We build automation for injection moulders and want a take-out robot in our catalogue for mid-size presses: linear, three driven axes, entering the mould from above.
Our customers now empty these moulds by hand, or let the parts drop and get scratched.

1. We plan 300 a year, at a works cost of at most €16,000.
2. Strokes: 4,000 mm from mould to unloading place, 800 mm along the press, 1,400 mm vertical. Top speeds: 2.5, 2 and 3 m/s.
3. It carries 12 kg, gripper included, centred 100 mm in front of the tool face, while accelerating vertically at 11 m/s². It repeats within 0.3 mm.
4. The tool face looks along the press or down, nothing between. Mouldings up to 0.75 kg are picked up by vacuum; customers' own grippers replace that for heavier ones.
5. It bolts to the fixed platen's M20 holes (Euromap 18, 70 mm grid). The platen's top is 2,160 mm above the floor, ±15 mm.
6. The tool's middle must reach 800 mm below the platen's top. Raised, it must carry parts hanging 400 mm below that middle over the platen.
7. The ceiling is at 5,500 mm. Beyond the press we may occupy a floor strip of 1,200 x 200 mm.
8. The whole robot weighs at most 800 kg, for the customer's crane.
9. Supply: 400 V three-phase, 16 A, and air at 6 bar. The press is signalled by Euromap 67, and may close only on a two-channel "mould area free". The arm must not fall when power fails.
10. It runs three shifts in plastic dust. Greasing is monthly at most, with no drips on mouldings.
11. A full-speed run into the end of any travel must not damage the machine.
12. We have a general machine and fabrication shop with a paint line, and regular suppliers of castings, mouldings, profiles, forgings, electronics, drives, guides and pneumatics.

---

**What the loads come to**

At 11 m/s² the payload pulls with 12 × (9.81 + 11) = 250 N. At full reach it acts 1,278 mm in front of the main beam's centre line. I estimate the arm with valves and wrist at 31 kg, the kick beam (the axis along the press) with the vertical axis's drive at 44 kg and the carriage at 31 kg. With payload, about 118 kg travels along the beam.

**Layout**

| Choice | Taken | Rejected, and why |
|---|---|---|
| Outer end of the beam | A-frame; 1.16 kN at the middle of a 3,165 mm span sags the tube 0.3 mm | Free end: the same load 2,980 mm out sags it 3.9 mm, which must settle at every stop |
| Main beam | Steel tube 240 x 130 x 6, 4,930 long | The same section in aluminium sags three times as much |
| Vertical arm | One stage, top at 4,970 mm | Telescopic: saves height that the 5,500 mm ceiling doesn't ask for, and adds a second guide and drive |
| Axis drives | Rack and pinion | Belt: its stiffness falls with length, and a break would drop the arm |
| Tool flip | Air cylinder | Servo: a fourth motor, gearbox and amplifier for two positions |

A pedestal on the platen puts the beam's underside at 2,820 mm. The tool's middle is then 505 mm above the platen when raised and 895 mm below it when lowered. The controls hang behind the beam, so only the A-frame stands on the floor: 1,070 mm over its feet and 170 mm deep.

**Pedestal and beam**

A solid pedestal of 120 x 650 x 598 mm would weigh 366 kg, nearly half the allowance. Two bent 6 mm shells weigh about 42 kg. Full-height gussets join them and flare out under the beam.

A welded tube isn't straight enough for rails. Steel flats are welded on as seats and datum edges, the beam is stress relieved, and 2.5 mm is milled off in one holding. Each rail lies against a shoulder 4.5 mm high; the blocks clear the seat by 5.5 mm. The rail screws are tapped through seat and wall together, 13.5 mm of steel.

The A-frame's feet and two pin heights in its post allow the beam to sit 24 mm lower or 34 mm higher, which covers the platen's tolerance.

**Guides**

The traverse rails are 170 mm apart. Arm, payload and kick beam tip the carriage with about 1.29 kN m, so a front block sees (1,290 / 0.17 + 815) / 2 = 4.2 kN against a rating of 32.7 kN. A front kick block sees (1,290 / 0.21 + 663) / 2 = 3.4 kN, and 2.2 kN sideways as the carriage accelerates, against 17.8 kN. The kick rails travel with their beam and the blocks stay on the carriage. This keeps the upper blocks close to the lower ones, and the plate between them short in bending.

**Drives**

The three driven axes use 5:1 gearing and a 30-tooth, module 2 pinion. Force is motor torque × 5 × 0.95 / 0.03 m.

| Axis | Motor | Rated / peak | Work to do |
|---|---|---|---|
| Traverse | 3.2 N m | 507 / 1,520 N | 138 kg with rotor and chain: 11 m/s² |
| Kick | 2.4 N m | 380 / 1,140 N | 99 kg with rotor: 11.5 m/s² |
| Vertical | 4.8 N m | 760 / 2,280 N | holds 422 N; needs about 1,080 N to accelerate |

Peak output torques of 46, 34 and 68 N m stay within the gearboxes' 64, 64 and 75 N m. The vertical motor's 9 N m spring brake holds 9 × 5 / 0.03 = 1,500 N. At 3 m/s this motor turns at 4,775 rpm, under its 5,000 limit but above its rated 3,000, as are the traverse and kick motors at 3,979 and 3,183 rpm. Torque there must be checked on the makers' curves, and needs a test.

**Flip**

A 63 mm cylinder at 6 bar pushes with 1,870 N. Through the link it has a lever of 28.2 mm with the tool upright: 1,870 × 0.0282 = 52.7 N m. The payload asks 250 N × 0.132 m = 33.0 N m; a 50 mm cylinder's 1,178 N would give 33.2 N m, with no real reserve. From the level end it starts with 26 N m against 3.5 N m. Rollers on the link's pin run in tracks in the fork and keep side force off the rod. Check valves trap the air if the supply fails. The wrist's flange is 103 mm across to take this cylinder.

**Pieces and processes**

| Pieces | Material | Process |
|---|---|---|
| Main beam, riser, A-frame | mild steel S235 | sawn or laser-cut, riser shells bent, welded; beam and riser stress relieved and their seats milled |
| Carriage, head, drive and tool plates, wrist, clamp for the A-frame's post | aluminium 6061-T6 | milled; wrist flange turned |
| Kick beam, arm | aluminium 6063-T6 | extruded, seats milled in one holding |
| Cabinet, chain tray | steel DC01 | laser-cut, bent; cabinet welded |
| Hood, valve box | aluminium 5052-H32 | laser-cut, bent, welded |
| Hood cap, valve cover | ABS | thermoformed; bent hot |
| Pivot shaft, rings, discs | free-cutting steel | turned |
| Lubricant chamber, catch trays | acetal | milled |

About 1,050 m of the two profiles a year pays for their dies. Nothing else made here needs a costly tool. Whether the works can stress relieve and mill a 4,930 mm beam must still be asked. Rails, racks, pinions, motors, gearboxes, valves, cylinder, energy chains and cabinet units are bought.

**Grease, cables and the press signal**

Greased felt pinions feed the three meshes, and the blocks carry oil stores. A chamber round the traverse pinion catches what it throws off. Open trays lie under the kick and vertical pinions and their felts, and are wiped out at the monthly greasing. The vertical tray ends 3 mm short of its rack's teeth, so grease from that mesh can fall past it. A wiper on its edge must close the gap. The greased racks of both axes run out over the open mould, past the trays, so the test for drips must cover them and the vertical mesh too; racks that drip need gutters.

Three energy chains bend at 125, 100 and 75 mm, at least 7.5 diameters of their thickest line. Valves and tool sensors meet at an I/O card on the kick beam, so one bus cable serves them. One safety switch is damped while the carriage is outside the press, another while the arm is up. A relay gives "mould area free" if either is damped; a switch with a broken lead counts as undamped.

**Assembly and service**

1. Weld, stress relieve, mill and paint the structure.
2. Fit rails and rack to the beam, then blocks, carriage, traverse drive and stops.
3. Slide in the kick beam; add its drive and the vertical head.
4. Lower in the arm, then fit its drive, bottom plate and wrist.
5. Add controls, chains, cables and covers.
6. On site, bolt the adapter plate to the platen and the pedestal to that plate, then raise the feet until the A-frame bears.

The wrist comes off with four screws. The arm is lowered onto its buffer before the vertical motor is changed.

**Check against the brief**

| Need | Verdict |
|---|---|
| Volume and cost | Not costed; parts and hours must be added up against €16,000 before release. The air flip, shared gear ratio and pinion, and few tools serve it |
| Strokes | Met: 4,000, 800, 1,400 mm |
| Speeds | To be tested, above all the vertical axis |
| 12 kg at 11 m/s² | Axes and guides carry it, and the flip has 52.7 against 33.0 N m. To be tested |
| Repeat within 0.3 mm | To be tested, once the play of gearboxes, guides and wrist is added to the racks' 0.1 mm |
| Two tool positions | Met: 0° on the stop screw, 90° on the cylinder's cap |
| 0.75 kg by vacuum | To be tested with two 42 N cups |
| Platen and its height | Met: M20 at 210 and 280 mm, on the 70 mm grid; −24 / +34 mm against ±15 mm |
| Reach and clearance | Met as drawn: 895 mm against 800; 505 mm, or 450 mm with the tool facing down, against 400; to be worked out again with the shock absorbers |
| Ceiling, floor strip | Met: about 5,000 of 5,500 mm with screw heads, overrun and the highest platen; 1,070 x 170 mm in 1,200 x 200 |
| 800 kg | Estimated at 690 kg, or 769 kg with the adapter plate; to be weighed with the shock absorbers and all that grows for them, which must keep within the 31 kg left |
| Supply, press signal | Met: 3,500 W / (1.73 × 400 V × power factor 0.65) = 7.8 A on a 16 A breaker, 6 bar, two channels |
| Arm held without power | Met: 1,500 against 422 N |
| Three shifts, dust | Not shown: blocks have wipers and the cabinet filters, but the life of guides, racks and chains must be worked out from the customers' cycle |
| Greasing, drips | To be tested; the traverse mesh has a chamber and the kick mesh an open tray, but the vertical tray doesn't reach under its mesh |
| End-of-travel crash | Missed by all three axes while their motors push; otherwise missed at full reach by the vertical and traverse axes, and by the traverse also with the arm lowered; the kick axis is to be tested |

If the motors no longer push, the buffers take the estimated crash energies: 431 of 470 J, 198 of 200 J and 286 of 320 J. The kick buffer has almost no reserve. While the motors still push, it is 431 + 46 = 477, 198 + 34 = 232 and 286 + 80 = 366 J: too much for all three. A vertical crash presses with about 17 kN; at full reach, taken as a static load, that is 17 × 1,135 / 210 / 2 = 46 kN on a kick block rated 17.8 kN, and 17 × 1,115 / 170 / 2 = 56 kN on a traverse block rated 32.7 kN. A traverse crash at full reach brakes with 29,000 / 138 = 210 m/s²; kick beam, arm and payload (87 kg, about 76 kg m ahead of the carriage's middle) then press a kick block sideways with 210 × (76 / 0.21 + 87 / 2) / 2 = 43 kN. With the arm lowered, arm and payload (43 kg, about 47 kg m below the middle of the arm's blocks) press one of these sideways with 210 × (47 / 0.4 + 43 / 2) = 29 kN, against a rating of 26.5 kN. The guides and carriage must be inspected after either. Hydraulic shock absorbers with a longer stroke must replace the buffers, worked out with the motors pushing and the arm out and down, so that no block passes its rating. Beam and arm may grow longer for them. The A-frame then moves outward, so that the arm can't brake into its legs, and the pedestal gets taller, since the raised tool, facing down, has only 450 − 400 = 50 mm to spare over the platen.

At the unloading end the arm's centre line is 105 mm from the A-frame's legs. For a tool that reaches further to that side, the controller must be set to bar the zone beside the legs.

The model that follows doesn't have the shock absorbers yet. They hold up its release.

design.py (build123d, millimetres) builds the pieces and their assembly, and ends with product, the parts list, where each made piece names the folder of its shop programs. Its other words: bodies: what moves as one, the first standing still; joins: how the copies of a body hold; loops: pins that close a linkage; cables: drawn only; order: each copy with the way it comes from, and how far; show: about six seconds of the product at work; stands: false if it is held, hung or bolted down; mounted: what a wall, door or bench holds; part_of: the larger machine; yearly: how many are made in a year; spec: the ratings, loads, sizes and flows of such a product; tools: tool points with their payload. Part 1 of 5:

FILE: design.py
"""Top-entry linear robot for an injection moulding machine: traverse (y), kick (x), vertical arm (z) and a pneumatic wrist."""

import math
from collections import defaultdict, namedtuple
from contextlib import contextmanager

from build123d import *


UP, FRONT, FAR = Vector(0, 0, 1), Vector(1, 0, 0), Vector(0, 1, 0)  # FRONT: toward the mould; FAR: along the beam to the press
DOWN, REAR, NEAR = -UP, -FRONT, -FAR
ZERO, BOTH = Vector(0, 0, 0), (-1, 1)

# Strokes, and where the axes stand in them
TRAVERSE_STROKE, TRAVERSE_NOW = 4000, 3565
KICK_STROKE, KICK_NOW = 800, 270
LIFT_STROKE, LIFT_NOW = 1400, 1400
OVERRUN = 10  # from the end of a stroke to its buffer
FLIP = 90
PAYLOAD, PAYLOAD_OUT = 12, 100  # kg, and how far its centre may lie off the tool plate

# Metric screws: pitch, clearance hole, counterbore; ISO 4762 heads
PITCH = {3: 0.5, 4: 0.7, 5: 0.8, 6: 1, 8: 1.25, 10: 1.5, 12: 1.75, 16: 2, 20: 2.5}
CLEAR = {3: 3.4, 4: 4.5, 5: 5.5, 6: 6.6, 8: 9, 10: 11, 12: 13.5, 16: 17.5, 20: 22}
SINK = {4: 8, 5: 10, 6: 11, 8: 15}
COUNTERSINK = {5: 11.2, 6: 13.44}
HEAD = {3: 5.5, 4: 7, 5: 8.5, 6: 10, 8: 13, 10: 16, 12: 18, 16: 24, 20: 30}
KEY = {3: 2.5, 4: 3, 5: 4, 6: 5, 8: 6, 10: 8, 12: 10, 16: 14, 20: 17}
FLATS = {6: 10, 8: 13, 10: 16, 12: 18, 16: 24, 20: 30}
BOLT_HEAD = {6: 4, 12: 7.5, 16: 10, 20: 12.5}
G18, G18_PITCH, G18_CORE = 9.73, 0.907, 8.8  # G1/8 air ports
LEAD_IN, PRESS_FIT = 0.5, 0.02
DOWEL_SLOT, DOWEL_PLAY = 2, 0.04  # the second dowel of a pair has so much room along and across its slot

# Main beam, with welded seats for rails and rack
BEAM_W, BEAM_H, BEAM_L, BEAM_WALL, BEAM_R = 240, 130, 4930, 6, 12
BEAM_AT = Vector(0, 0, 2820)
BEAM_TOP = BEAM_AT.Z + BEAM_H
# The beam is straightened and stress relieved after welding; its seats and their datum edges are then milled in one holding and left bare
SEAT_STOCK = 2.5  # milled off a seat or a datum edge; it takes up the bow and twist of a weldment or an extrusion
SEAT_W, SEAT_T, RACK_SEAT_W, RACK_SEAT_T = 25, 10 - SEAT_STOCK, 18, 20 - SEAT_STOCK
EDGE_T, EDGE_H = 8, 4.5  # a datum edge's flat, and how far it stands above its seat
SEAT_TOP = BEAM_TOP + SEAT_T
NUT_BAR_W, NUT_BAR_T, NUT_BAR_X, NUT_BAR_END = 30, 12, 85, 25  # tapped bars inside the beam
CAP_T, CAP_TAB_W, CAP_TAB_L, CAP_TAB_X = 1.5, 30, 26, 85
STOP_X, STOP_Y, STOP_W, STOP_L, STOP_BASE, STOP_H, STOP_WALL, STOP_PITCH, EYE_Y = -60, 30, 60, 150, 30, 85, 35, 88, 38
CAM_AT, CAM_W, CAM_T, CAM_L = Vector(51, 220, BEAM_TOP), 20, 8, 2850  # damps the zone switch only while the arm is well outside the platen
CAM_SHIFTS = (0, 75, 150)  # spare threads in the beam set it further out, for a wider tool; the cam itself has no open hole under the switch

# Riser on the fixed platen: a closed pedestal of two bent shells, welded to both sides of two full-height gussets
RISER_Y, RISER_FOOT = 4125, 2205
RISER_W, RISER_L, RISER_T = BEAM_W - 2, 1310, 20 - SEAT_STOCK  # top and base are milled parallel after welding and stress relief
RISER_HEAD = BEAM_AT.Z - RISER_T
PEDESTAL_W, PEDESTAL_L, PEDESTAL_H, PEDESTAL_WALL, PEDESTAL_BEND = 120, 650, RISER_HEAD - RISER_FOOT, 6, 8
GUSSET_T, GUSSET_L, GUSSET_RIB = 12, 310, 15  # how far a gusset stands out at its ends and at its waist
GUSSET_LOW, GUSSET_HIGH = (60, 325), (18, 210)  # heights of the nose and of the whole flare, on the base and under the top
BASE_WAIST, BASE_END = 690, 80  # the base has its full width along the pedestal, and narrows to the gussets' toes
GUSSET_IN = 20  # it reaches so far into the pedestal
ADAPTER_BACK, ADAPTER_T = -260, 25
ADAPTER_WINDOW = (170, 200)
PLATEN_HOLES, PLATEN_HEAD_ROOM = (210, 280), 40  # Euromap 18, M20 on a 70 grid
RISER_AT, PEDESTAL_AT, RISER_TOP_AT = (Vector(0, RISER_Y, z) for z in (RISER_FOOT - RISER_T, RISER_FOOT, RISER_HEAD))

# A-frame under the outer end
PROP_Y, PLATE_T = 305, 12
FOOT_X, FOOT_D, FOOT_H, FOOT_STUD, FOOT_NUT = 460, 150, 38, 70, 10
TIE, TIE_WALL, TIE_HALF, TIE_BEVEL, PAD_L, PAD_T = 100, 4, 515, 35, 110, 20
TIE_Z = FOOT_H + 2 + PAD_T
SHOE_L, SHOE_X = 335, 355
LEG_W, LEG_D, LEG_WALL, LEG_LEAN, LEG_VENTS = 70, 160, 4, 10.7, (150, 290)
LEG_FOOT, LEG_TOP = TIE_Z + TIE + PLATE_T, 2505
LEG_L = (LEG_TOP - LEG_FOOT) / math.cos(math.radians(LEG_LEAN))
LEG_X = LEG_W / 2 / math.cos(math.radians(LEG_LEAN)) + 0.5 + (LEG_TOP - LEG_FOOT) * math.tan(math.radians(LEG_LEAN))  # the legs meet side by side under the apex plate, not mitred to each other
APEX_L, APEX_AT = 240, Vector(0, PROP_Y, LEG_TOP + PLATE_T)
SOCKET_W, SOCKET_L, SOCKET_H, SOCKET_GAP = 120, 130, 143, 4  # two halves that clamp the post; the gap between them stays open
SOCKET_FOOT, SOCKET_FOOT_T = 110, 14
SOCKET_PLAY, SOCKET_HOLE, SOCKET_WASHER = 0.4, 15, 2.5  # the feet shift on their bolts as the halves are drawn together
POST, POST_WALL, POST_Z, POST_STEP = 70, 5, 2540, 20
SADDLE_W, SADDLE_L, SADDLE_PITCH = 220, 400, 110
SADDLE_Z = BEAM_AT.Z - PLATE_T

# Profile rails, sizes 20 and 25
Guide = namedtuple("Guide", "wide high waist screw hole head sink total gap block long steel bx by deep")
GUIDE20 = Guide(20, 17.5, 14.6, 5, 6, 9.5, 8.5, 30, 4.6, 44, 77.5, 50.5, 36, 32, 6)
GUIDE25 = Guide(23, 22, 16.6, 6, 7, 11, 9, 40, 5.5, 48, 84, 58, 35, 35, 8)
GUIDE25_LONG = GUIDE25._replace(long=104.6, steel=78.6, bx=50)
RAIL_PITCH = 60
TRAVERSE_RAIL_X, TRAVERSE_RAIL_Y, TRAVERSE_RAIL_L = 85, 230, 4500
KICK_RAIL_Y, KICK_RAIL_X, KICK_RAIL_L = 80, -958, 1440
LIFT_RAIL_Y, LIFT_RAIL_L = 13, 2040

# Racks and pinions, module 2
MODULE, PINION_TEETH, PRESSURE, BACKLASH = 2, 30, 20, 0.1
TOOTH, PINION_R = math.pi * MODULE, MODULE * PINION_TEETH / 2
RACK_W, RACK_BACK, RACK_HOLE, RACK_GRIP = 20, 18, 11, 10
RACK_SET = 0.5  # the kick and vertical racks shift so far each way on their screws, to set the mesh
LONG_RACK, SHORT_RACK, ARM_RACK = (166, 8), (144, 18), (288, 36)  # teeth and screws of a length
PINION_HUB, PINION_L, PINION_BORE, PINION_RECESS = 36, 30, 20, 5.5
DISC_D, DISC_T = 27, 5
KEY_B, KEY_H, KEY_L, KEY_CHAMFER, KEY_SUNK = 6, 6, 20, 0.3, 3.5  # DIN 6885
FELT_TEETH, FELT_SQUEEZE, FELT_PLAY = 17, 0.1, 0.2  # a greased felt pinion meshes with each drive pinion and presses on its flanks
FELT_R = MODULE * FELT_TEETH / 2
FELT_OFF = PINION_R + FELT_R
AXLE_D, AXLE_M, AXLE_HEAD, AXLE_COLLAR, LONG_STUD, SHORT_STUD = 12, 10, (16, 2), 4, 40, 15

# Servo motors with an 80 flange (pilot 70, bolt circle 90, shaft 19) and their gearboxes
MOTOR, MOTOR_PILOT, MOTOR_CIRCLE, MOTOR_SHAFT, MOTOR_FLANGE, MOTOR_NOSE = 80, 70, 90, 19, 10, 35
TRAVERSE_MOTOR_L, KICK_MOTOR_L, LIFT_MOTOR_L = 255, 220, 270
PLUG_X, PLUG_Y, PLUG_BACK, PLUG_THREAD, PLUG_L = 62, 14, 42, 23, 45  # M23 servo plugs
RATIO, EFFICIENCY = 5, 0.95
GEARBOX_D, GEARBOX_L, GEARBOX_PILOT, GEARBOX_CIRCLE, GEARBOX_REACH = 70, 150, 45, 60, 61
ANGLE_BOX_L, ANGLE_BOX_H, ANGLE_BOX_D, ANGLE_BOX_OFFSET, ANGLE_BOX_NECK, ANGLE_BOX_PILOT, ANGLE_BOX_REACH = 150, 104, 94, 55, 80, 68, 44

# Main carriage
CARRIAGE_W, CARRIAGE_Y, CARRIAGE_T = 300, (3810, 4250), 20
KICK_Y = 4055
CARRIAGE_AT = Vector(0, KICK_Y, SEAT_TOP + GUIDE25_LONG.total)
CARRIAGE_TOP = CARRIAGE_AT.Z + CARRIAGE_T
TRAVERSE_BLOCK_Y, KICK_BLOCK_X = 140, 105
DRIVE_PLATE_L, DRIVE_PLATE_T, MESH_PLAY = 120, 12, 3
TRAVERSE_DRIVE = Vector(-20, 3885, CARRIAGE_TOP + DRIVE_PLATE_T)
KICK_DRIVE, DRIVE_BRACKET_L, DRIVE_BRACKET_T, DRIVE_BRACKET_FOOT = Vector(15, 4212, CARRIAGE_TOP + 42), 160, 20, 20
CHAMBER_X, CHAMBER_Y, CHAMBER_H, CHAMBER_FLOOR, CHAMBER_D, FELT_ROOM = (-40, 22), (-73, 42), 36, 4, 68, 42
CHAMBER_AT = Vector(TRAVERSE_DRIVE.X, TRAVERSE_DRIVE.Y, CARRIAGE_AT.Z)
CATCH_WALL, CATCH_FLOOR = 2, 1.5  # trays under the other two pinions and their felts
KICK_TRAY_AT, KICK_TRAY = Vector(KICK_DRIVE.X, KICK_DRIVE.Y - GEARBOX_REACH, CARRIAGE_TOP), ((-70, 36), (-5, 35), 8)
CARRIAGE_EYE = Vector(128, 4215, CARRIAGE_TOP)  # with the two eyes on the stops it spans the centre of gravity, so the robot hangs level from a spreader
SENSOR_D, SENSOR_L, SENSOR_GAP = 12, 75, 2
ZONE_SENSOR = Vector(CAM_AT.X, 3830, CARRIAGE_TOP)
BUFFER_L, BUFFER_M, BUFFER_STUD, BUFFER_Z = 55, 10, 20, CARRIAGE_AT.Z + CARRIAGE_T / 2  # a buffer on each edge of the carriage
TRAVERSE_BUFFER_D, KICK_BUFFER_D = 65, 50
TRAVERSE_BUFFERS = [(Vector(STOP_X + 5, y, BUFFER_Z), FAR * s) for y, s in zip(CARRIAGE_Y, BOTH)]
KICK_BUFFERS = [(Vector(s * CARRIAGE_W / 2, KICK_Y, BUFFER_Z), FRONT * s) for s in BOTH]
CLAMP_L, CLAMP_H, CLAMP_LANES = 16, 16, {"power": 13, "encoder": 25, "switch": 33}  # cable clamps: each cable's distance from the screw

# Kick beam and its hood
KICK_W, KICK_H, KICK_WALL, KICK_BOSS, KICK_REAR, KICK_NOSE = 190, 60, 4, 16, -960, 485
KICK_AT = Vector(KICK_NOSE, KICK_Y, CARRIAGE_TOP + GUIDE20.total)
KICK_TOP = KICK_AT.Z + KICK_H
KICK_EDGE = (4, 3)  # the rails lie against two ribs; ribs, seats and nose are milled in one holding and left bare
PROFILE_R = 3  # outer corners of the kick beam and the arm
LUG_L, LUG_W, LUG_H, LUG_POST, LUG_FOOT = 125, 50, 65, 30, 23
GROMMET_HOLE, GROMMET_BORE = 25, 20
HOOD_T, HOOD_L, HOOD_H, HOOD_SKIRT, HOOD_FAR, HOOD_CORNER, HOOD_SLANT, SHELF = 2, 530, 154, 50, 76, 40, 30, KICK_W / 2
HOOD_AT = Vector(KICK_REAR, KICK_Y, KICK_TOP)
BULKHEAD_T, HOOD_CAP_T, HOOD_CAP_H, HOOD_CAP_RIM, HOOD_CAP_DRAFT, HOOD_CAP_WAVES = 4, 2.5, 30, 15, 10, 4
CARD_L, CARD_W, CARD_T, CARD_HOLES, STANDOFF_L = 120, 90, 1.6, (110, 80), 10
CARD_PLUGS = {"bus": (48, -20), "valves": (20, 34)}
CARD_AT = Vector(-880, KICK_Y - 5, KICK_TOP + STANDOFF_L)

# Vertical head and arm
HEAD_T, HEAD_LOW, HEAD_HIGH, HEAD_WIDE, HEAD_Y = 30, 2975, 3475, 103, (-50, 80)
LIFT_BLOCK_Z = (3020, 3420)
ARM_W, ARM_D, ARM_L, ARM_WALL, ARM_BOSS, FIN_L, FIN_T = 70, 90, 2050, 4, 16, 14, 10
ARM_BACK = KICK_NOSE + HEAD_T + GUIDE25.total
ARM_AT = Vector(ARM_BACK + ARM_W / 2, KICK_Y, 2900)
ARM_FRONT = ARM_BACK + ARM_W
END_T, END_BACK, END_TIP, END_RIM = 20, -110, 40, 4
HOSE_GUIDE, HOSE_EAR = ARM_AT + (20, 120, 0), 15  # the vacuum hose passes beside the arm, behind the tool face
LEAD_GUIDE = ARM_AT + (-20, 64, 0)  # for the cylinder's tube and leads
GEAR_PLATE_T = 20
LIFT_DRIVE = Vector(ARM_BACK - RACK_SET - RACK_BACK - PINION_R, KICK_Y + HEAD_Y[0] - GEAR_PLATE_T, KICK_TOP + 62)
HEAD_NOTCH = PINION_R + 8  # half the height of the head plate's notch, which takes the pinion and its tray
LIFT_TRAY_AT, LIFT_TRAY = LIFT_DRIVE + (0, GEAR_PLATE_T, -HEAD_NOTCH), ((-69, 25), (1, 29), 5)
LIFT_BUFFER_D, LIFT_BUFFER_L = 55, 65  # a buffer on each end of the head plate
LIFT_BUFFERS = [(Vector(KICK_NOSE + HEAD_T / 2, KICK_Y + LIFT_RAIL_Y, z), way) for z, way in ((HEAD_HIGH, UP), (HEAD_LOW, DOWN))]
UP_SENSOR, FLAG, FLAG_OUT = Vector(KICK_NOSE, KICK_Y + 57, 3340), (45, 20, 40), 10
BOX_AT, BOX_W, BOX_D, BOX_H, BOX_T, BOX_END_T = Vector(ARM_FRONT, KICK_Y, 3880), 110, 116, 380, 2, 4
COVER_FROM, COVER_TO, COVER_T, COVER_R = 100, 180, 3, 35
GUARD_W, GUARD_H, GUARD_T, GUARD_R = 135, 64, 2, 30
VALVES_AT, EJECTOR_AT = BOX_AT + (BOX_T, 0, 275), BOX_AT + (BOX_T, 0, 125)
COUPLING_AT = Vector(ARM_FRONT, KICK_Y, 3570)

# Wrist: a conical flange, a round cylinder and a tapering fork in which the tool plate swings
NECK_D, NECK_RIM, NECK_CONE, NECK_H, NECK_END = 103, 6, 30, 38, 76
NECK_FLOOR, NECK_CIRCLE, NECK_SCALLOP, PILOT_PLAY, AIR_WAY = 8, 89, 12, 0.05, 20
CYLINDER_D, CYLINDER_L = 71, 125
CYLINDER_BORE, CYLINDER_STROKE, CYLINDER_CAP, CYLINDER_CIRCLE, CYLINDER_PILOT, CYLINDER_PORT, PISTON_L, ROD_D, ROD_OUT = 63, 50, 32, 42, (24, 2), 14, 12, 16, 5
CYLINDER_PUSH = 1870  # N at 6 bar; it holds the tool upright
WRIST_FLANGE_AT = ARM_AT - (0, 0, END_T)
CYLINDER_AT = WRIST_FLANGE_AT - (0, 0, NECK_FLOOR)
FORK_AT = CYLINDER_AT - (0, 0, CYLINDER_L)
CRANK, PIVOT_X, STRAP_L, STRAP_R, STRAP_T, STRAP_GAP, PIN_D = Vector(-30, 0, -19), 26, 42, 10, 5, 14, 10
PIN_FIT, CROSS_PIN_L, ROD_END_OUT = 0.03, 45, 33  # the link pins are held by their press alone
PINS = [CRANK.rotate(Axis.Y, angle) for angle in (0, FLIP)]  # the crank pin at both ends of the swing
STRAP_RISES = [math.sqrt(STRAP_L**2 - (PIVOT_X + pin.X) ** 2) for pin in PINS]
LEVERS = [-pin.X - pin.Z * (PIVOT_X + pin.X) / rise for pin, rise in zip(PINS, STRAP_RISES)]
PISTON_TRAVEL = PINS[1].Z + STRAP_RISES[1] - PINS[0].Z - STRAP_RISES[0]
PISTON_AT = CYLINDER_AT - (0, 0, PISTON_TRAVEL)
ROD_EYE = FORK_AT - (0, 0, ROD_OUT + ROD_END_OUT + PISTON_TRAVEL)  # the rod is turned on the rod end to set the tool level
PIVOT = ROD_EYE + (PIVOT_X, 0, -CRANK.Z - STRAP_RISES[0])
CRANK_PIN = PIVOT + CRANK
FORK_D, FORK_W, FORK_GAP, FORK_T, FORK_R, FORK_HEEL, MILLED_R = 58, 44, 28, 12, 16, 13, 6.5
ROLLER_D, ROLLER_L, ROLLER_RIM, ROLLER_PLAY, TRACK_OVER = 13, 10, (16, 1.5), 0.1, 2  # a roller on each end of the cross pin runs in a track in the fork and takes the link's side force off the rod
SHAFT_D, BEARING_D, BEARING_W, BEARING_RIM, RACE_D, CLIP_T, CLIP_GROOVE = 12, 24, 6, 1.5, 16, 1, 11.5  # F6901 and DIN 471
BEARING_PLAY, BEARING_FLOAT = 0.02, 0.1  # the outer rings slide in, find their place and are bonded there, so the balls get no preload
HUB_W, HUB_R, CRANK_W, BUSH_D, BUSH_L = 27, 12, STRAP_GAP - 0.4, 12, 12
TOOL_W, TOOL_H, TOOL_T, TOOL_BACK = 48, 84, 15, FORK_R + 1
TOOL_MIDDLE = PIVOT + (TOOL_BACK + TOOL_T / 2, 0, TOOL_H / 2 - HUB_R)
TOOL_AT = TOOL_MIDDLE + FRONT * (TOOL_T / 2)
TOOL_PORTS_AT, TOOL_PORTS_W, TOOL_PORTS_L, TOOL_PORT_PITCH = TOOL_MIDDLE + NEAR * (TOOL_W / 2), 16, 12, 12  # air and signals for other grippers
STOP_SCREW_AT = TOOL_MIDDLE + (-TOOL_T / 2, (FORK_W + FORK_GAP) / 4, 33)  # its head meets the far cheek and sets the tool upright
CUPS, CHANNEL_D, CHANNEL_L = [TOOL_AT + UP * (s * 22) for s in BOTH], 7, 63
VACUUM_INLET, CHANNEL_MOUTH = TOOL_MIDDLE + FAR * (TOOL_W / 2), TOOL_MIDDLE + UP * (TOOL_H / 2)

# Control cabinet behind the beam
CABINET_W, CABINET_L, CABINET_H, CABINET_T, CABINET_LIP = 320, 1340, 168, 2, 22
CABINET_AT = Vector(-(BEAM_W + CABINET_W) / 2, 1360, 2768)
CABINET_END = CABINET_AT.Y + CABINET_L
# The fan blows outward. Air comes in by the rear vent and, along the duct under the panel, by the floor vent; it passes the amplifiers first and the braking resistor last
PANEL_W, PANEL_L, PANEL_H, PANEL_T = 280, 1238, 16, 2.5
PANEL_AT = CABINET_AT + (-5, CABINET_T, CABINET_T)  # the near end shuts the duct
PANEL_TOP = PANEL_AT.Z + PANEL_H
SWITCH_AT, FAN_AT, FAN = Vector(-393, CABINET_AT.Y, 2865), Vector(-195, CABINET_AT.Y, 2835), 92
FAN_PITCH = 82.5
FAN_CIRCLE = FAN_PITCH * math.sqrt(2)
VENT_AT, VENT_L = Vector(-205, 1840, CABINET_AT.Z), 120
REAR_VENT_AT, FILTER_L, FILTER_W, FILTER_T = CABINET_AT + (-CABINET_W / 2, 1180, CABINET_H / 2), 140, 90, 8
GASKET_W, GASKET_T, GASKET_SHUT, LID_OVER = 18, 3, 2, 4  # foam under the lid, free and squeezed; the lid overhangs both ends
DEVICES = {  # width, length, height; places on the panel
    "Circuit breaker": ((54, 85, 70), [(-370, 1530)]),
    "Mains filter": ((60, 160, 60), [(-370, 1690)]),
    "Contactor": ((45, 80, 85), [(-370, 1850), (-370, 1965)]),
    "Safety relay": ((23, 100, 85), [(-383, 2090)]),
    "Interlock relay": ((23, 100, 85), [(-357, 2090)]),
    "Power supply": ((97, 159, 30), [(-365, 2275)]),
    "Terminal strip": ((50, 140, 45), [(-370, 2490)]),
    "Braking resistor": ((60, 215, 30), [(-225, 1570)]),
    "Controller": ((130, 180, 60), [(-225, 1800)]),
    "Servo amplifier": ((120, 190, 85), [(-225, 2025), (-225, 2255), (-225, 2485)]),
}
EAR, EAR_T = 14, 3  # the devices' fixing ears
ON_RAIL, DIN_X = ("Circuit breaker", "Contactor", "Safety relay", "Interlock relay"), -370
DIN_W, DIN_H, DIN_BASE, DIN_T, DIN_L, DIN_HOLE = 35, 7.5, 27, 1, 80, 33  # top-hat rail EN 60715
FAN_T, FAN_FLANGE, FAN_FILTER_T = 25, 4, 4
EARTH_WASHER = 1
RING_TERMINAL_HOLE = 5.3  # hole in the ring
RING_TERMINAL_B = 9.5  # ring's outer diameter
RING_TERMINAL_T = 0.8  # ring thickness
RING_TERMINAL_F = 7.3  # from the stud's axis to the sleeve
RING_TERMINAL_H = 10.5  # sleeve length
RING_TERMINAL_BARREL = 4.0  # barrel's outer diameter; its bore is BARREL - 2 T
RING_TERMINAL_BARRELL = 4.8  # barrel length
RING_TERMINAL_SLEEVE = 4.9  # sleeve diameter before crimping
CABINET_STUD, LID_STUD, BEAM_EARTH = Vector(CABINET_AT.X - CABINET_W / 2, 2650, 2815), Vector(-310, 2490, CABINET_AT.Z + CABINET_H + GASKET_SHUT + CABINET_T), Vector(-BEAM_W / 2, 2610, 2850)

# Energy chains: inner width, height, bend radius, link pitch, side plate, and how far the bend laps over the fixed run
Chain = namedtuple("Chain", "inner high radius pitch plate lap")
TRAVERSE_CHAIN, KICK_CHAIN, LIFT_CHAIN = Chain(110, 50, 125, 67, 8, 125), Chain(56, 30, 100, 40, 5, 85), Chain(40, 30, 75, 40, 5, 10)  # each bends its thickest line at 7.5 diameters or more
CHAIN_BAR, CHAIN_FOOT, CHAIN_FOOT_T, CHAIN_PLAY = 4, 50, 6, 0.1
CARRIER_T, BRACKET_T, CHAIN_ARM_L, CHAIN_ARM_DROP = 6, 4, 640, 24
TRAY_W, TRAY_L, TRAY_T, TRAY_IN, TRAY_OUT = 180, 723, 2, 80, 40
TRAY_LENGTHS, TRAY_JOINT, TRAY_HOLE = 3, 0.5, 80  # like lengths, end to end
TRAY_AT = Vector(-BEAM_W / 2, BEAM_L + TRAY_JOINT - TRAY_LENGTHS * (TRAY_L + TRAY_JOINT), 2792)
TRAVERSE_BEND = Vector(-220, 4690, TRAY_AT.Z + TRAY_T + TRAVERSE_CHAIN.radius + TRAVERSE_CHAIN.high / 2)  # the upper run carries itself, and has 100 to sag above the cabinet's lid
KICK_BEND = Vector(-720, KICK_Y + 154, BUFFER_Z - CHAIN_ARM_DROP + KICK_CHAIN.radius + KICK_CHAIN.high / 2)
LIFT_BEND = Vector(625, KICK_Y + 113, 4190)
TRAVERSE_RUNS, KICK_RUNS, LIFT_RUNS = (1895, 345), (340, 220), (790, 310)  # from the bend to the fixed and to the moving end
CHAIN_ENTRY = Vector(TRAVERSE_BEND.X, CABINET_END, TRAVERSE_BEND.Z - TRAVERSE_CHAIN.radius)
MAINS_ENTRY, AIR_UNIT = Vector(-398, CABINET_END, 2890), Vector(-335, CABINET_END + 32, CHAIN_ENTRY.Z)
ENTRY_T, CHAIN_WINDOW, MAINS_WINDOW = 16, (112, 18), (64, 22)
AIR_LANE, AIR_HOSE, POWER_CABLE, ENCODER_CABLE, BUS_CABLE, SAFETY_LEAD = -48, 10, 12, 7, 9, 5
LANES = {  # place across the traverse chain, diameter
    "lift power": (-35, POWER_CABLE), "lift encoder": (-23, ENCODER_CABLE), "lift switch": (-15, SAFETY_LEAD), "bus": (-6, BUS_CABLE),
    "traverse switch": (3, SAFETY_LEAD), "traverse encoder": (11, ENCODER_CABLE), "traverse power": (23, POWER_CABLE), "kick encoder": (35, ENCODER_CABLE), "kick power": (47, POWER_CABLE),
}
MAINS_LANES = {"mains": (-23, 14), "press": (-6, 16), "pendant": (9, 10), "fence door": (18, SAFETY_LEAD), "air switch": (24, 4)}


# ---------------------------------------------------------------- features
def frame(point, normal=UP, x=None):
    """A place whose z runs along normal."""
    return Location(Plane(point, x_dir=x or (FAR if abs(normal.X) > 0.9 else FRONT), z_dir=normal))


def spots(place, points):
    return [(place * Pos(*p)).position for p in points]


def row(start, way, pitch, count):
    return [start + way * (pitch * k) for k in range(count)]


def corners(middle, u, v):
    return [middle + u * i + v * j for i in BOTH for j in BOTH]


def circle_of_four(d, z=0):
    return corners(Vector(0, 0, z), FRONT * (d / math.sqrt(8)), FAR * (d / math.sqrt(8)))


def cross_of_four(middle, d):
    return [middle + way * (d / 2) for way in (FRONT, REAR, FAR, NEAR)]


def about(half):
    return (-half, half)


def block(xs, ys, zs, mode=Mode.ADD):
    with Locations((sum(xs) / 2, sum(ys) / 2, sum(zs) / 2)):
        Box(abs(xs[1] - xs[0]), abs(ys[1] - ys[0]), abs(zs[1] - zs[0]), mode=mode)


def boss(points, way, d, length, mode=Mode.ADD):
    """Cylinders that run from the points along way."""
    with Locations(*[frame(p, way) for p in points]):
        Cylinder(d / 2, length, align=(Align.CENTER, Align.CENTER, Align.MIN), mode=mode)


def bore(points, way, d, depth, lead_in=0):
    boss(points, way, d, depth, Mode.SUBTRACT)
    if lead_in:
        with Locations(*[frame(p, way) for p in points]):
            Cone(d / 2 + lead_in, d / 2, lead_in, align=(Align.CENTER, Align.CENTER, Align.MIN), mode=Mode.SUBTRACT)


def turned(outline):
    """The half section (radius, z) of a round piece."""
    with BuildSketch(Plane.XZ) as half:
        with BuildLine():
            Polyline(*outline, close=True)
        make_face()
    return half.sketch


def shape(plane, outline, radius=0):
    """A closed outline, its corners rounded."""
    with BuildSketch(plane) as flat:
        with BuildLine():
            Polyline(*outline, close=True)
        make_face()
        if radius:
            fillet(flat.vertices(), radius)
    return flat.sketch


def rounded(plane, w, h, radius, middle=(0, 0)):
    with BuildSketch(plane) as flat:
        with Locations(middle):
            RectangleRounded(w, h, radius)
    return flat.sketch


def tube(plane, w, h, wall):
    """A cold-formed hollow section, EN 10219."""
    with BuildSketch(plane) as section:
        RectangleRounded(w, h, 2 * wall)
        RectangleRounded(w - 2 * wall, h - 2 * wall, wall, mode=Mode.SUBTRACT)
    return section.sketch


Fold = namedtuple("Fold", "plane line thick radius")  # bent sheet: its middle line on a plane, thickness, inner radius


def folded(fold):
    with BuildLine() as middle:
        FilletPolyline(*fold.line, radius=fold.radius + fold.thick / 2)
    with BuildSketch(fold.plane) as section:
        trace(middle.edges(), fold.thick)
    return section.sketch


# A set of screws: where they cross the joint face, the way to their heads, thread, length, and how far the heads bear from that face
Screws = namedtuple("Screws", "points way m length grip kind", defaults=["ISO4762"])
Dowels = namedtuple("Dowels", "points way d length")  # half in each piece


def through(screws, origin, thick, start=0):
    """Clearance holes, counterbored where the heads lie below the face."""
    points = [p - origin + screws.way * start for p in screws.points]
    bore(points, screws.way, CLEAR[screws.m], thick)
    if start + thick > screws.grip + 0.1:
        bore([p + screws.way * thick for p in points], -screws.way, SINK[screws.m], start + thick - screws.grip)


def tapped(screws, origin, wall=0):
    """Threads through a wall, or blind with room for the tap."""
    points, pitch = [p - origin for p in screws.points], PITCH[screws.m]
    depth = wall or math.ceil(screws.length - screws.grip + 1.5 * pitch)
    bore(points, -screws.way, screws.m, depth)
    if not wall:
        bore(points, -screws.way, round(screws.m - pitch + 0.01, 1), depth + 2 * pitch)


def dowel_depth(dowels):
    return dowels.length / 2 + 2


def reamed(dowels, origin):
    """Blind holes that the dowels are pressed into."""
    bore([p - origin for p in dowels.points], -dowels.way, dowels.d - PRESS_FIT, dowel_depth(dowels))


def located(dowels, origin, wall):
    """A reamed hole for the first dowel, and for the second a blind slot that points at it."""
    first, second = (p - origin for p in dowels.points)
    bore([first], dowels.way, dowels.d, wall)
    with BuildSketch(Plane(second, second - first, dowels.way)) as slot:
        SlotCenterToCenter(DOWEL_SLOT, dowels.d + DOWEL_PLAY)
    extrude(slot.sketch, dowel_depth(dowels), mode=Mode.SUBTRACT)


def clinched(screws, origin, wall):
    bore([p - origin for p in screws.points], -screws.way, 5.4, wall)  # for M4 self-clinching nuts


def threads(points, way, d, depth, pitch=None, male=False):
    return [{"male": male, "d": d, "pitch": pitch or PITCH[d], "from": tuple(p), "to": tuple(p + way * depth)} for p in points]


# ---------------------------------------------------------------- where guides, racks and drives lie
def rail_holes(length):
    return row(Vector(RAIL_PITCH / 2, 0, 0), FRONT, RAIL_PITCH, length // RAIL_PITCH)


def block_holes(guide):
    return corners(Vector(0, 0, guide.total), FRONT * (guide.bx / 2), FAR * (guide.by / 2))


def rack_holes(rack):
    step = rack[0] * TOOTH / rack[1]
    return row(Vector(step / 2, -RACK_HOLE, 0), FRONT, step, rack[1])


def chain_holes(chain, run):
    return [Vector(CHAIN_FOOT / 2 - run, -chain.radius - chain.high / 2, s * chain.inner / 4) for s in BOTH]


def on_all(places, points):
    return [p for place in places for p in spots(place, points)]


TRAVERSE_RAILS = [frame((s * TRAVERSE_RAIL_X, TRAVERSE_RAIL_Y, SEAT_TOP), UP, FAR) for s in BOTH]
TRAVERSE_BLOCKS = [frame(p, UP, FAR) for p in corners(Vector(0, KICK_Y, SEAT_TOP), FRONT * TRAVERSE_RAIL_X, FAR * TRAVERSE_BLOCK_Y)]
KICK_RAILS = [frame((KICK_RAIL_X, KICK_Y + s * KICK_RAIL_Y, KICK_AT.Z), DOWN, FRONT) for s in BOTH]
KICK_BLOCKS = [frame(p, DOWN, FRONT) for p in corners(Vector(0, KICK_Y, KICK_AT.Z), FRONT * KICK_BLOCK_X, FAR * KICK_RAIL_Y)]
LIFT_RAIL = frame((ARM_BACK, KICK_Y + LIFT_RAIL_Y, ARM_AT.Z + (ARM_L - LIFT_RAIL_L) / 2), REAR, UP)
LIFT_BLOCKS = [frame((ARM_BACK, KICK_Y + LIFT_RAIL_Y, z), REAR, UP) for z in LIFT_BLOCK_Z]

RACK_START = Vector(TRAVERSE_DRIVE.X + PINION_R, TRAVERSE_DRIVE.Y - 581 * TOOTH, BEAM_TOP + RACK_SEAT_T)  # each pinion stands a whole number of teeth along its rack
TRAVERSE_RACKS = [frame(p, UP, FAR) for p in row(RACK_START, FAR, LONG_RACK[0] * TOOTH, 4)]
RACK_SEAT_L = 4180
RACK_SEAT_AT = Vector(RACK_START.X + RACK_BACK, TRAVERSE_RAIL_Y + RACK_SEAT_L / 2, BEAM_TOP)  # a seat's origin lies under the middle of its datum edge
RAIL_SEATS = [frame((s * (TRAVERSE_RAIL_X - GUIDE25.wide / 2), TRAVERSE_RAIL_Y + TRAVERSE_RAIL_L / 2, BEAM_TOP), UP, REAR * s) for s in BOTH]
KICK_RACK = frame((KICK_DRIVE.X - 93 * TOOTH, KICK_Y + KICK_W / 2, KICK_DRIVE.Z + PINION_R), FAR, FRONT)
LIFT_RACK = frame((LIFT_DRIVE.X + PINION_R, KICK_Y - ARM_D / 2 + RACK_W, LIFT_DRIVE.Z - 19 * TOOTH), NEAR, UP)

TRAVERSE_GEARBOX, KICK_GEARBOX, LIFT_GEARBOX = frame(TRAVERSE_DRIVE, UP, FRONT), frame(KICK_DRIVE, FAR, UP), frame(LIFT_DRIVE, NEAR, FRONT)  # x points at the rack
ANGLE_INPUT = frame((ANGLE_BOX_OFFSET, ANGLE_BOX_NECK, ANGLE_BOX_D / 2), FAR, UP)
ANGLE_HOLES = corners(ZERO, FRONT * 34, FAR * 40)
TRAVERSE_MOTOR, KICK_MOTOR, LIFT_MOTOR = TRAVERSE_GEARBOX * Pos(0, 0, GEARBOX_L) * Rot(0, 0, 180), KICK_GEARBOX * Pos(0, 0, GEARBOX_L), LIFT_GEARBOX * ANGLE_INPUT

TRAVERSE_LOOP, KICK_LOOP, LIFT_LOOP = frame(TRAVERSE_BEND, FRONT, FAR), frame(KICK_BEND, FAR, REAR), frame(LIFT_BEND, FAR, UP)  # the fixed run lies at -y
OVER = Rot(180, 0, 0)  # from the fixed run to the moving one

STOPS = [frame((STOP_X, STOP_Y, BEAM_TOP)), frame((STOP_X, BEAM_L - STOP_Y, BEAM_TOP), UP, REAR)]
TRAYS = [frame(p) for p in row(TRAY_AT, FAR, TRAY_L + TRAY_JOINT, TRAY_LENGTHS)]
CAPS = [frame((0, 0, BEAM_TOP)), frame((0, BEAM_L, BEAM_TOP), UP, REAR)]
LUG = frame((KICK_NOW - KICK_STROKE - CARRIAGE_W / 2 - OVERRUN - BUFFER_L, KICK_Y, KICK_AT.Z), UP, REAR)  # at the stroke's other end the head plate meets the buffer
CARRIAGE_CLAMPS = [frame((-107, y, CARRIAGE_AT.Z), DOWN, REAR) for y in (3850, 4060)]
KICK_CLAMPS = [frame(p, UP, NEAR) for p in row(Vector(-200, KICK_Y, KICK_TOP), FRONT, 250, 3)]
HOOD_MIDDLE, HOOD_INSIDE = (HOOD_FAR - HOOD_T - KICK_W / 2) / 2, HOOD_FAR - HOOD_T + KICK_W / 2
SLANT = Vector(-math.cos(math.radians(HOOD_SLANT)), 0, math.sin(math.radians(HOOD_SLANT)))
HOOD_BACK = frame(HOOD_AT + (0, HOOD_MIDDLE, 2 * HOOD_T), SLANT, NEAR)  # y runs up the slant
HOOD_FRONT = frame(HOOD_AT + (HOOD_L, HOOD_MIDDLE, HOOD_T), FRONT, FAR)
HOOD_BACK_H, HOOD_FRONT_H = 169, HOOD_H - 2 * HOOD_T - 0.5
HOOD_GROMMET = (50, 40, 0)
KICK_WAYS = [frame(p) for p in (HOOD_AT + (430, 53, 0), HOOD_AT + (740, 45, 0), Vector(KICK_NOSE - 60, KICK_Y + 45, KICK_TOP))]  # cable holes
ARM_WAYS = [frame(BOX_AT + UP * z, FRONT) for z in (50, 92)] + [frame(ARM_AT + way * (ARM_D / 2) + UP * 90, way) for way in (FAR, NEAR)]
BOX_WAYS = [(25, 0, 0), (58, 19, 0)]

# ---------------------------------------------------------------- screw sets
# The screws of the guides, the racks and all that moves are set with medium-strength thread locker
UNDER_PEDESTAL = row(NEAR * PLATEN_HOLES[1], FAR, PLATEN_HOLES[1], 3)
PLATEN_BOLTS = Screws([RISER_AT + DOWN * ADAPTER_T + p for p in UNDER_PEDESTAL + row(Vector(-PLATEN_HOLES[0], -2 * PLATEN_HOLES[1], 0), FAR, PLATEN_HOLES[1], 5)], UP, 20, 60, ADAPTER_T, "ISO4017")
RISER_BOLTS = Screws([RISER_AT + p + FRONT * (s * 92) for s in BOTH for p in UNDER_PEDESTAL] + corners(RISER_AT, FRONT * 36, FAR * (2 * PLATEN_HOLES[1])), UP, 16, 40, RISER_T, "ISO4017")
BEAM_BOLT_PITCH = 245
BEAM_BOLTS = Screws([p for s in BOTH for p in row(Vector(s * NUT_BAR_X, RISER_Y - 2.5 * BEAM_BOLT_PITCH, BEAM_AT.Z + BEAM_WALL), FAR, BEAM_BOLT_PITCH, 6)], DOWN, 12, 40, BEAM_WALL + RISER_T, "ISO4017")
SADDLE_SCREWS = Screws([p for s in BOTH for p in row(Vector(s * NUT_BAR_X, PROP_Y - 1.5 * SADDLE_PITCH, BEAM_AT.Z + BEAM_WALL), FAR, SADDLE_PITCH, 4)], DOWN, 12, 30, BEAM_WALL + PLATE_T)
APEX_BOLTS = Screws(corners(APEX_AT, FRONT * 88, FAR * 28), UP, 12, 30, SOCKET_FOOT_T + SOCKET_WASHER, "ISO4017")
SOCKET_SCREWS = Screws(corners(APEX_AT + (-SOCKET_GAP / 2, 0, 85), FAR * 50, UP * 43), FRONT, 8, 80, (SOCKET_W + SOCKET_GAP) / 2)
POST_SCREW = Screws([APEX_AT + (-POST / 2, 0, 45)], FRONT, 10, 110, (SOCKET_W + POST) / 2)  # through both halves and the post, so that this can't slip
CAP_HOLES = [(s * CAP_TAB_X, 15, 0) for s in BOTH]
CAP_SCREWS = Screws(on_all(CAPS, CAP_HOLES), UP, 6, 8, CAP_T, "ISO7380")
NUT_PLATE_AT = Vector(0, 12 + STOP_PITCH / 2, -BEAM_WALL)
STOP_HOLES = corners(NUT_PLATE_AT, FRONT * 20, FAR * (STOP_PITCH / 2))
STOP_SCREWS = Screws(on_all(STOPS, STOP_HOLES), UP, 8, 40, BEAM_WALL + STOP_BASE - 9)
CAM_SCREWS = Screws(row(CAM_AT + (0, 30, 0), FAR, 440, 7), UP, 5, 16, CAM_T, "ISO10642")
TRAVERSE_RAIL_SCREWS = Screws(on_all(TRAVERSE_RAILS, rail_holes(TRAVERSE_RAIL_L)), UP, 6, 25, GUIDE25.high - GUIDE25.sink)  # tapped through seat and beam in one
TRAVERSE_RACK_SCREWS = Screws(on_all(TRAVERSE_RACKS, rack_holes(LONG_RACK)), UP, 5, 20, RACK_GRIP)
TRAVERSE_BLOCK_SCREWS = Screws(on_all(TRAVERSE_BLOCKS, block_holes(GUIDE25_LONG)), UP, 6, 20, 13)
KICK_BLOCK_SCREWS = Screws(on_all(KICK_BLOCKS, block_holes(GUIDE20)), DOWN, 5, 16, 11)
CHAMBER_SCREWS = Screws([CHAMBER_AT + p for p in ((-32, -34, 0), (-32, 34, 0))], UP, 5, 25, 13)
KICK_TRAY_SCREWS = Screws([KICK_TRAY_AT + (x, 27, 0) for x in (-50, 20)], UP, 4, 8, CATCH_FLOOR, "ISO7380")
DRIVE_PLATE_SCREWS = Screws(corners(TRAVERSE_DRIVE - (0, 0, DRIVE_PLATE_T), FRONT * 49, FAR * 26), UP, 6, 25, DRIVE_PLATE_T + 1.6)
TRAVERSE_GEARBOX_SCREWS = Screws(spots(TRAVERSE_GEARBOX, circle_of_four(GEARBOX_CIRCLE)), DOWN, 5, 16, 6.5)
KICK_GEARBOX_SCREWS = Screws(spots(KICK_GEARBOX, circle_of_four(GEARBOX_CIRCLE)), NEAR, 5, 20, 11)
DRIVE_BRACKET_SCREWS = Screws([Vector(KICK_DRIVE.X + s * (DRIVE_BRACKET_L / 2 - 10), KICK_DRIVE.Y - DRIVE_BRACKET_T / 2, CARRIAGE_TOP) for s in BOTH], UP, 8, 35, DRIVE_BRACKET_FOOT)
CARRIER_AT = Vector(-120, CARRIAGE_Y[1], BUFFER_Z)
CHAIN_ARM_AT = CARRIER_AT + FAR * CARRIER_T
CARRIER_SCREWS = Screws([CARRIER_AT + FRONT * (s * 15) for s in BOTH], FAR, 6, 25, CARRIER_T + BRACKET_T)  # they hold the chain arm too
CARRIAGE_CLAMP_SCREWS = Screws([clamp.position for clamp in CARRIAGE_CLAMPS], DOWN, 5, 25, CLAMP_H)
KICK_CLAMP_SCREWS = Screws([clamp.position for clamp in KICK_CLAMPS], UP, 5, 25, CLAMP_H)
KICK_RAIL_SCREWS = Screws(on_all(KICK_RAILS, rail_holes(KICK_RAIL_L)), DOWN, 5, 20, GUIDE20.high - GUIDE20.sink)
KICK_RACK_SCREWS = Screws(spots(KICK_RACK, rack_holes(SHORT_RACK)), FAR, 5, 20, RACK_GRIP)
KICK_PORTS = corners(Vector(0, 0, KICK_H / 2), FAR * ((KICK_W - KICK_BOSS) / 2), UP * ((KICK_H - KICK_BOSS) / 2))
HEAD_SCREWS = Screws([KICK_AT + p for p in KICK_PORTS], FRONT, 8, 40, HEAD_T - 9)
HEAD_DOWELS = Dowels([KICK_AT + (0, 0, z) for z in (KICK_BOSS / 2, KICK_H - KICK_BOSS / 2)], FRONT, 5, 20)
TAIL_AT, TAIL_T = Vector(KICK_REAR, KICK_Y, KICK_AT.Z), 3
TAIL_SCREWS = Screws([TAIL_AT + p for p in KICK_PORTS], REAR, 5, 12, TAIL_T, "ISO7380")
LUG_HOLES = row(FRONT * 47, FRONT, 22, 4)
LUG_SCREWS = Screws(spots(LUG, LUG_HOLES), DOWN, 8, 35, LUG_FOOT)
SKIRT_SCREWS = Screws(row(HOOD_AT + (45, -KICK_W / 2, -KICK_BOSS / 2), FRONT, 220, 3), NEAR, 5, 12, HOOD_T, "ISO7380")
SHELF_SCREWS = Screws(row(HOOD_AT + (45, KICK_W / 2 - 8, 0), FRONT, 219, 3), UP, 4, 10, HOOD_T, "ISO7380")
HOOD_CAP_HOLES = [(s * (HOOD_INSIDE / 2 - 8), y, 0) for s in BOTH for y in (20, 110)]
HOOD_CAP_SCREWS = Screws(spots(HOOD_BACK, HOOD_CAP_HOLES), SLANT, 4, 8, HOOD_CAP_T, "ISO7380")
CARD_SCREWS = Screws(corners(CARD_AT, FRONT * (CARD_HOLES[0] / 2), FAR * (CARD_HOLES[1] / 2)), UP, 3, 6, CARD_T)
LIFT_BLOCK_SCREWS = Screws(on_all(LIFT_BLOCKS, block_holes(GUIDE25)), REAR, 6, 30, HEAD_T - 7)
GEAR_PLATE_EDGE = Vector(KICK_NOSE + HEAD_T / 2, KICK_Y + HEAD_Y[0], LIFT_DRIVE.Z)
GEAR_PLATE_SCREWS = Screws([GEAR_PLATE_EDGE + UP * z for z in (-48, 48, 125)], NEAR, 6, 25, 13)
GEAR_PLATE_DOWELS = Dowels([GEAR_PLATE_EDGE + UP * z for z in (68, 105)], NEAR, 5, 20)
LIFT_TRAY_SCREWS = Screws([Vector(KICK_NOSE + HEAD_T / 2 + s * 7, LIFT_TRAY_AT.Y + 22, LIFT_TRAY_AT.Z) for s in BOTH], UP, 4, 8, CATCH_FLOOR, "ISO7380")
LIFT_GEARBOX_SCREWS = Screws(spots(LIFT_GEARBOX, ANGLE_HOLES), NEAR, 6, 110, ANGLE_BOX_D)
HEAD_BRACKET_AT = Vector(KICK_NOSE, KICK_Y + HEAD_Y[1], LIFT_BEND.Z - LIFT_RUNS[0])
HEAD_BRACKET_SCREWS = Screws(row(HEAD_BRACKET_AT + (HEAD_T / 2, 0, 10), UP, 30, 2), FAR, 5, 12, BRACKET_T)
LIFT_RAIL_SCREWS = Screws(spots(LIFT_RAIL, rail_holes(LIFT_RAIL_L)), REAR, 6, 25, GUIDE25.high - GUIDE25.sink)
LIFT_RACK_SCREWS = Screws(spots(LIFT_RACK, rack_holes(ARM_RACK)), NEAR, 5, 20, RACK_GRIP)
ARM_PORT_X, ARM_PORT_Y = (ARM_W - ARM_BOSS) / 2, (ARM_D - ARM_BOSS) / 2
TOP_SCREWS = Screws(corners(ARM_AT + UP * ARM_L, FRONT * ARM_PORT_X, FAR * ARM_PORT_Y), UP, 8, 40, END_T)
BOTTOM_SCREWS = Screws(corners(ARM_AT, FRONT * ARM_PORT_X, FAR * ARM_PORT_Y), DOWN, 8, 35, END_T - 9)
WRIST_SCREWS = Screws(cross_of_four(WRIST_FLANGE_AT, NECK_CIRCLE), DOWN, 6, 20, NECK_RIM - 1)
FLAG_AT = Vector(ARM_BACK - FLAG_OUT, KICK_Y + ARM_D / 2, UP_SENSOR.Z)
FLAG_SCREWS = Screws([FLAG_AT + (FLAG_OUT + ARM_BOSS / 2 + 1, 0, s * 11) for s in BOTH], FAR, 4, 30, FLAG[1])
BOX_SCREWS = Screws(corners(BOX_AT + UP * (BOX_H / 2), FAR * ARM_PORT_Y, UP * (BOX_H / 2 - 18)), FRONT, 5, 12, BOX_T)
VALVE_SCREWS = Screws(corners(VALVES_AT - (BOX_T, 0, 0), FAR * ARM_PORT_Y, UP * 50), FRONT, 4, 16, BOX_T + 6)
EJECTOR_SCREWS = Screws([EJECTOR_AT + (-BOX_T, s * ARM_PORT_Y, 0) for s in BOTH], FRONT, 4, 16, BOX_T + 6)
COUPLING_SCREWS = Screws([COUPLING_AT + FAR * (s * ARM_PORT_Y) for s in BOTH], FRONT, 4, 12, 4)
COVER_HOLES = [(COVER_FROM + 8, z) for z in (20, BOX_H / 2 - 20)]
COVER_SCREWS = [Screws([BOX_AT + (x, s * BOX_W / 2, z + k * BOX_H / 2) for k in (0, 1) for x, z in COVER_HOLES], FAR * s, 4, 8, COVER_T, "ISO7380") for s in BOTH]
BOX_BRACKET_AT = Vector(ARM_FRONT + 40, KICK_Y + BOX_W / 2, LIFT_BEND.Z - LIFT_RUNS[1])
BOX_BRACKET_SCREWS = Screws([BOX_BRACKET_AT + (x, 0, CHAIN_FOOT - 10) for x in (8, 32)], FAR, 4, 10, BRACKET_T, "ISO7380")
CYLINDER_SCREWS = Screws(cross_of_four(CYLINDER_AT, CYLINDER_CIRCLE), UP, 6, 20, NECK_FLOOR)
FORK_SCREWS = Screws(cross_of_four(FORK_AT, CYLINDER_CIRCLE)[:2], DOWN, 6, 25, FORK_T)
TOOL_HOLES, TOOL_PINS = corners(TOOL_AT, FAR * 18, UP * 14), [TOOL_AT + (0, -18, 0), TOOL_AT + (0, 18, -28)]  # four M6 and two pin holes, uneven so that a gripper fits one way only
TOOL_PORT_SCREWS = Screws([TOOL_PORTS_AT + UP * (s * 25) for s in BOTH], NEAR, 4, 25, TOOL_PORTS_W)
CABINET_SCREWS = Screws([p for z in (2850, 2895) for p in row(Vector(-BEAM_W / 2, CABINET_AT.Y + 70, z), FAR, 400, 4)], REAR, 6, 8, CABINET_T, "ISO7380")
CABINET_RIM = CABINET_AT + UP * CABINET_H

LID_AT = CABINET_RIM + UP * GASKET_SHUT
LID_SCREWS = Screws([p for s in BOTH for p in row(CABINET_RIM + (s * (CABINET_W / 2 - 14), 40, 0), FAR, 315, 5)], UP, 4, 10, GASKET_SHUT + CABINET_T, "ISO7380")
VENTS, FILTER_HOLES = [frame(VENT_AT, DOWN), frame(REAR_VENT_AT, REAR)], [FAR * (s * (FILTER_W / 2 - 8)) for s in BOTH]
FILTER_SCREWS = [Screws(spots(vent, FILTER_HOLES), vent.z_axis.direction, 4, 12, FILTER_T, "ISO7380") for vent in VENTS]
DEVICE_SCREWS = Screws([Vector(x, y + s * (size[1] + EAR) / 2, PANEL_TOP) for name, (size, places) in DEVICES.items() if name not in ON_RAIL for x, y in places for s in BOTH], UP, 4, 8, EAR_T)
DIN_RAILS = {y: Vector(DIN_X, y, PANEL_TOP) for name in ON_RAIL for _, y in DEVICES[name][1]}
DIN_SCREWS = Screws([p + FRONT * (s * DIN_HOLE) for p in DIN_RAILS.values() for s in BOTH], UP, 4, 6, DIN_T)
EARTH_SCREW = Screws([BEAM_EARTH], REAR, 5, 12, CABINET_T + EARTH_WASHER + RING_TERMINAL_T)
FAN_SCREWS = Screws(corners(FAN_AT + FAR * CABINET_T, FRONT * (FAN_PITCH / 2), UP * (FAN_PITCH / 2)), NEAR, 4, 16, CABINET_T, "ISO7380")
SWITCH_SCREWS = Screws([SWITCH_AT + (s * 18, CABINET_T, s * 18) for s in BOTH], NEAR, 4, 12, CABINET_T + 4, "ISO7380")
ENTRY_SCREWS = Screws([CHAIN_ENTRY + (s * (CHAIN_WINDOW[0] / 2 + 7), 0, 0) for s in BOTH] + [MAINS_ENTRY + (0, 0, s * 22) for s in BOTH], FAR, 4, 20, ENTRY_T)
AIR_UNIT_SCREWS = Screws([Vector(AIR_UNIT.X + s * 28, CABINET_END, AIR_UNIT.Z + 30) for s in BOTH], FAR, 4, 8, 3)
TRAY_HOLES = [(0, y, TRAY_IN - 14) for y in (TRAY_HOLE, TRAY_L - TRAY_HOLE)]
TRAY_SCREWS = Screws(on_all(TRAYS, TRAY_HOLES), REAR, 6, 8, TRAY_T, "ISO7380")
TRAY_CHAIN_SCREWS = Screws(spots(TRAVERSE_LOOP, chain_holes(TRAVERSE_CHAIN, TRAVERSE_RUNS[0])), DOWN, 4, 8, TRAY_T, "ISO7380")
CARRIER_CHAIN_SCREWS = Screws(spots(TRAVERSE_LOOP * OVER, chain_holes(TRAVERSE_CHAIN, TRAVERSE_RUNS[1])), UP, 4, 12, CARRIER_T)
ARM_CHAIN_SCREWS = Screws(spots(KICK_LOOP, chain_holes(KICK_CHAIN, KICK_RUNS[0])), DOWN, 4, 10, BRACKET_T, "ISO7380")
HOOD_CHAIN_SCREWS = Screws(spots(KICK_LOOP * OVER, chain_holes(KICK_CHAIN, KICK_RUNS[1])), UP, 4, 10, BRACKET_T, "ISO7380")
HEAD_CHAIN_SCREWS = Screws(spots(LIFT_LOOP, chain_holes(LIFT_CHAIN, LIFT_RUNS[0])), REAR, 4, 10, BRACKET_T, "ISO7380")
BOX_CHAIN_SCREWS = Screws(spots(LIFT_LOOP * OVER, chain_holes(LIFT_CHAIN, LIFT_RUNS[1])), FRONT, 4, 10, BRACKET_T, "ISO7380")


# ---------------------------------------------------------------- riser
BASE_EDGE = [(BASE_END / 2, -RISER_L / 2), (RISER_W / 2, -BASE_WAIST / 2), (RISER_W / 2, BASE_WAIST / 2), (BASE_END / 2, RISER_L / 2)]


def make_adapter_plate():
    with BuildPart() as plate:
        extrude(shape(Plane.XY, [*BASE_EDGE, (ADAPTER_BACK, RISER_L / 2), (ADAPTER_BACK, -RISER_L / 2)], 15), ADAPTER_T, dir=DOWN)
        with BuildSketch():
            with GridLocations(1, PLATEN_HOLES[1], 1, 2):
                RectangleRounded(*ADAPTER_WINDOW, 30)  # saves weight
        extrude(amount=-ADAPTER_T, mode=Mode.SUBTRACT)
        through(PLATEN_BOLTS, RISER_AT, ADAPTER_T)
        tapped(RISER_BOLTS, RISER_AT, ADAPTER_T)
    return plate.part


def make_riser_base():
    with BuildPart() as plate:
        extrude(shape(Plane.XY, BASE_EDGE + [(-x, -y) for x, y in BASE_EDGE], 15), RISER_T, dir=UP)
        through(RISER_BOLTS, RISER_AT, RISER_T)
        bore(UNDER_PEDESTAL, UP, PLATEN_HEAD_ROOM, RISER_T)  # they clear the platen bolts' heads and vent the pedestal
    return plate.part


_x, _y = (PEDESTAL_W - PEDESTAL_WALL) / 2, (PEDESTAL_L - PEDESTAL_WALL) / 2
RISER_SHELL = Fold(Plane.XY, [(GUSSET_T / 2, -_y), (_x, -_y), (_x, _y), (GUSSET_T / 2, _y)], PEDESTAL_WALL, PEDESTAL_BEND)


def make_riser_shell():
    with BuildPart() as shell:
        extrude(folded(RISER_SHELL), PEDESTAL_H, dir=UP)
    return shell.part


def make_riser_gusset():
    """Runs up an end of the pedestal, and flares out along the base and the top."""
    low, high = GUSSET_LOW, [PEDESTAL_H - z for z in GUSSET_HIGH]
    outline = [(-GUSSET_IN, 0), (GUSSET_L, 0), (GUSSET_L, low[0]), (GUSSET_RIB, low[1]), (GUSSET_RIB, high[1]), (GUSSET_L, high[0]), (GUSSET_L, PEDESTAL_H), (-GUSSET_IN, PEDESTAL_H)]
    with BuildPart() as gusset:
        extrude(shape(Plane.XY, outline, 3), GUSSET_T / 2, both=True)
    return gusset.part


def make_riser_top():
    with BuildPart() as plate:
        extrude(rounded(Plane.XY, RISER_W, RISER_L, 15), RISER_T)
        through(BEAM_BOLTS, RISER_TOP_AT, RISER_T, BEAM_WALL)
    return plate.part


# ---------------------------------------------------------------- A-frame
def make_tie():
    run = TIE * math.tan(math.radians(TIE_BEVEL))
    with BuildPart() as tie:
        extrude(tube(Plane.YZ, TIE, TIE, TIE_WALL), TIE_HALF, both=True)
        extrude(shape(Plane.XZ, [(-TIE_HALF, -TIE / 2), (TIE_HALF, -TIE / 2), (TIE_HALF - run, TIE / 2), (run - TIE_HALF, TIE / 2)]), TIE, both=True, mode=Mode.INTERSECT)
        bore([(s * FOOT_X, 0, -TIE / 2) for s in BOTH], UP, CLEAR[20], TIE_WALL)
    return tie.part


def make_foot_pad():
    with BuildPart() as pad:
        extrude(rounded(Plane.XY, PAD_L, TIE - 10, 5), PAD_T)
        bore([ZERO], UP, 20, PAD_T)  # M20
    return pad.part


def make_leg_shoe():
    with BuildPart() as shoe:
        extrude(rounded(Plane.XY, SHOE_L, LEG_D + 10, 5), PLATE_T)
    return shoe.part


def make_leg():
    rise = LEG_W / 2 * math.tan(math.radians(LEG_LEAN))
    with BuildPart() as leg:
        extrude(tube(Plane.XY.offset(-LEG_W), LEG_W, LEG_D, LEG_WALL), LEG_L + 2 * LEG_W)
        extrude(shape(Plane.XZ, [(-LEG_W, 2 * rise), (LEG_W, -2 * rise), (LEG_W, LEG_L - 2 * rise), (-LEG_W, LEG_L + 2 * rise)]), LEG_D, both=True, mode=Mode.INTERSECT)
        bore([(-LEG_W / 2, 0, z) for z in LEG_VENTS], FRONT, 10, LEG_W)
    return leg.part


def make_apex_plate():
    with BuildPart() as plate:
        extrude(rounded(Plane.XY, APEX_L, LEG_D + 10, 5), -PLATE_T)
        tapped(APEX_BOLTS, APEX_AT, PLATE_T)
    return plate.part
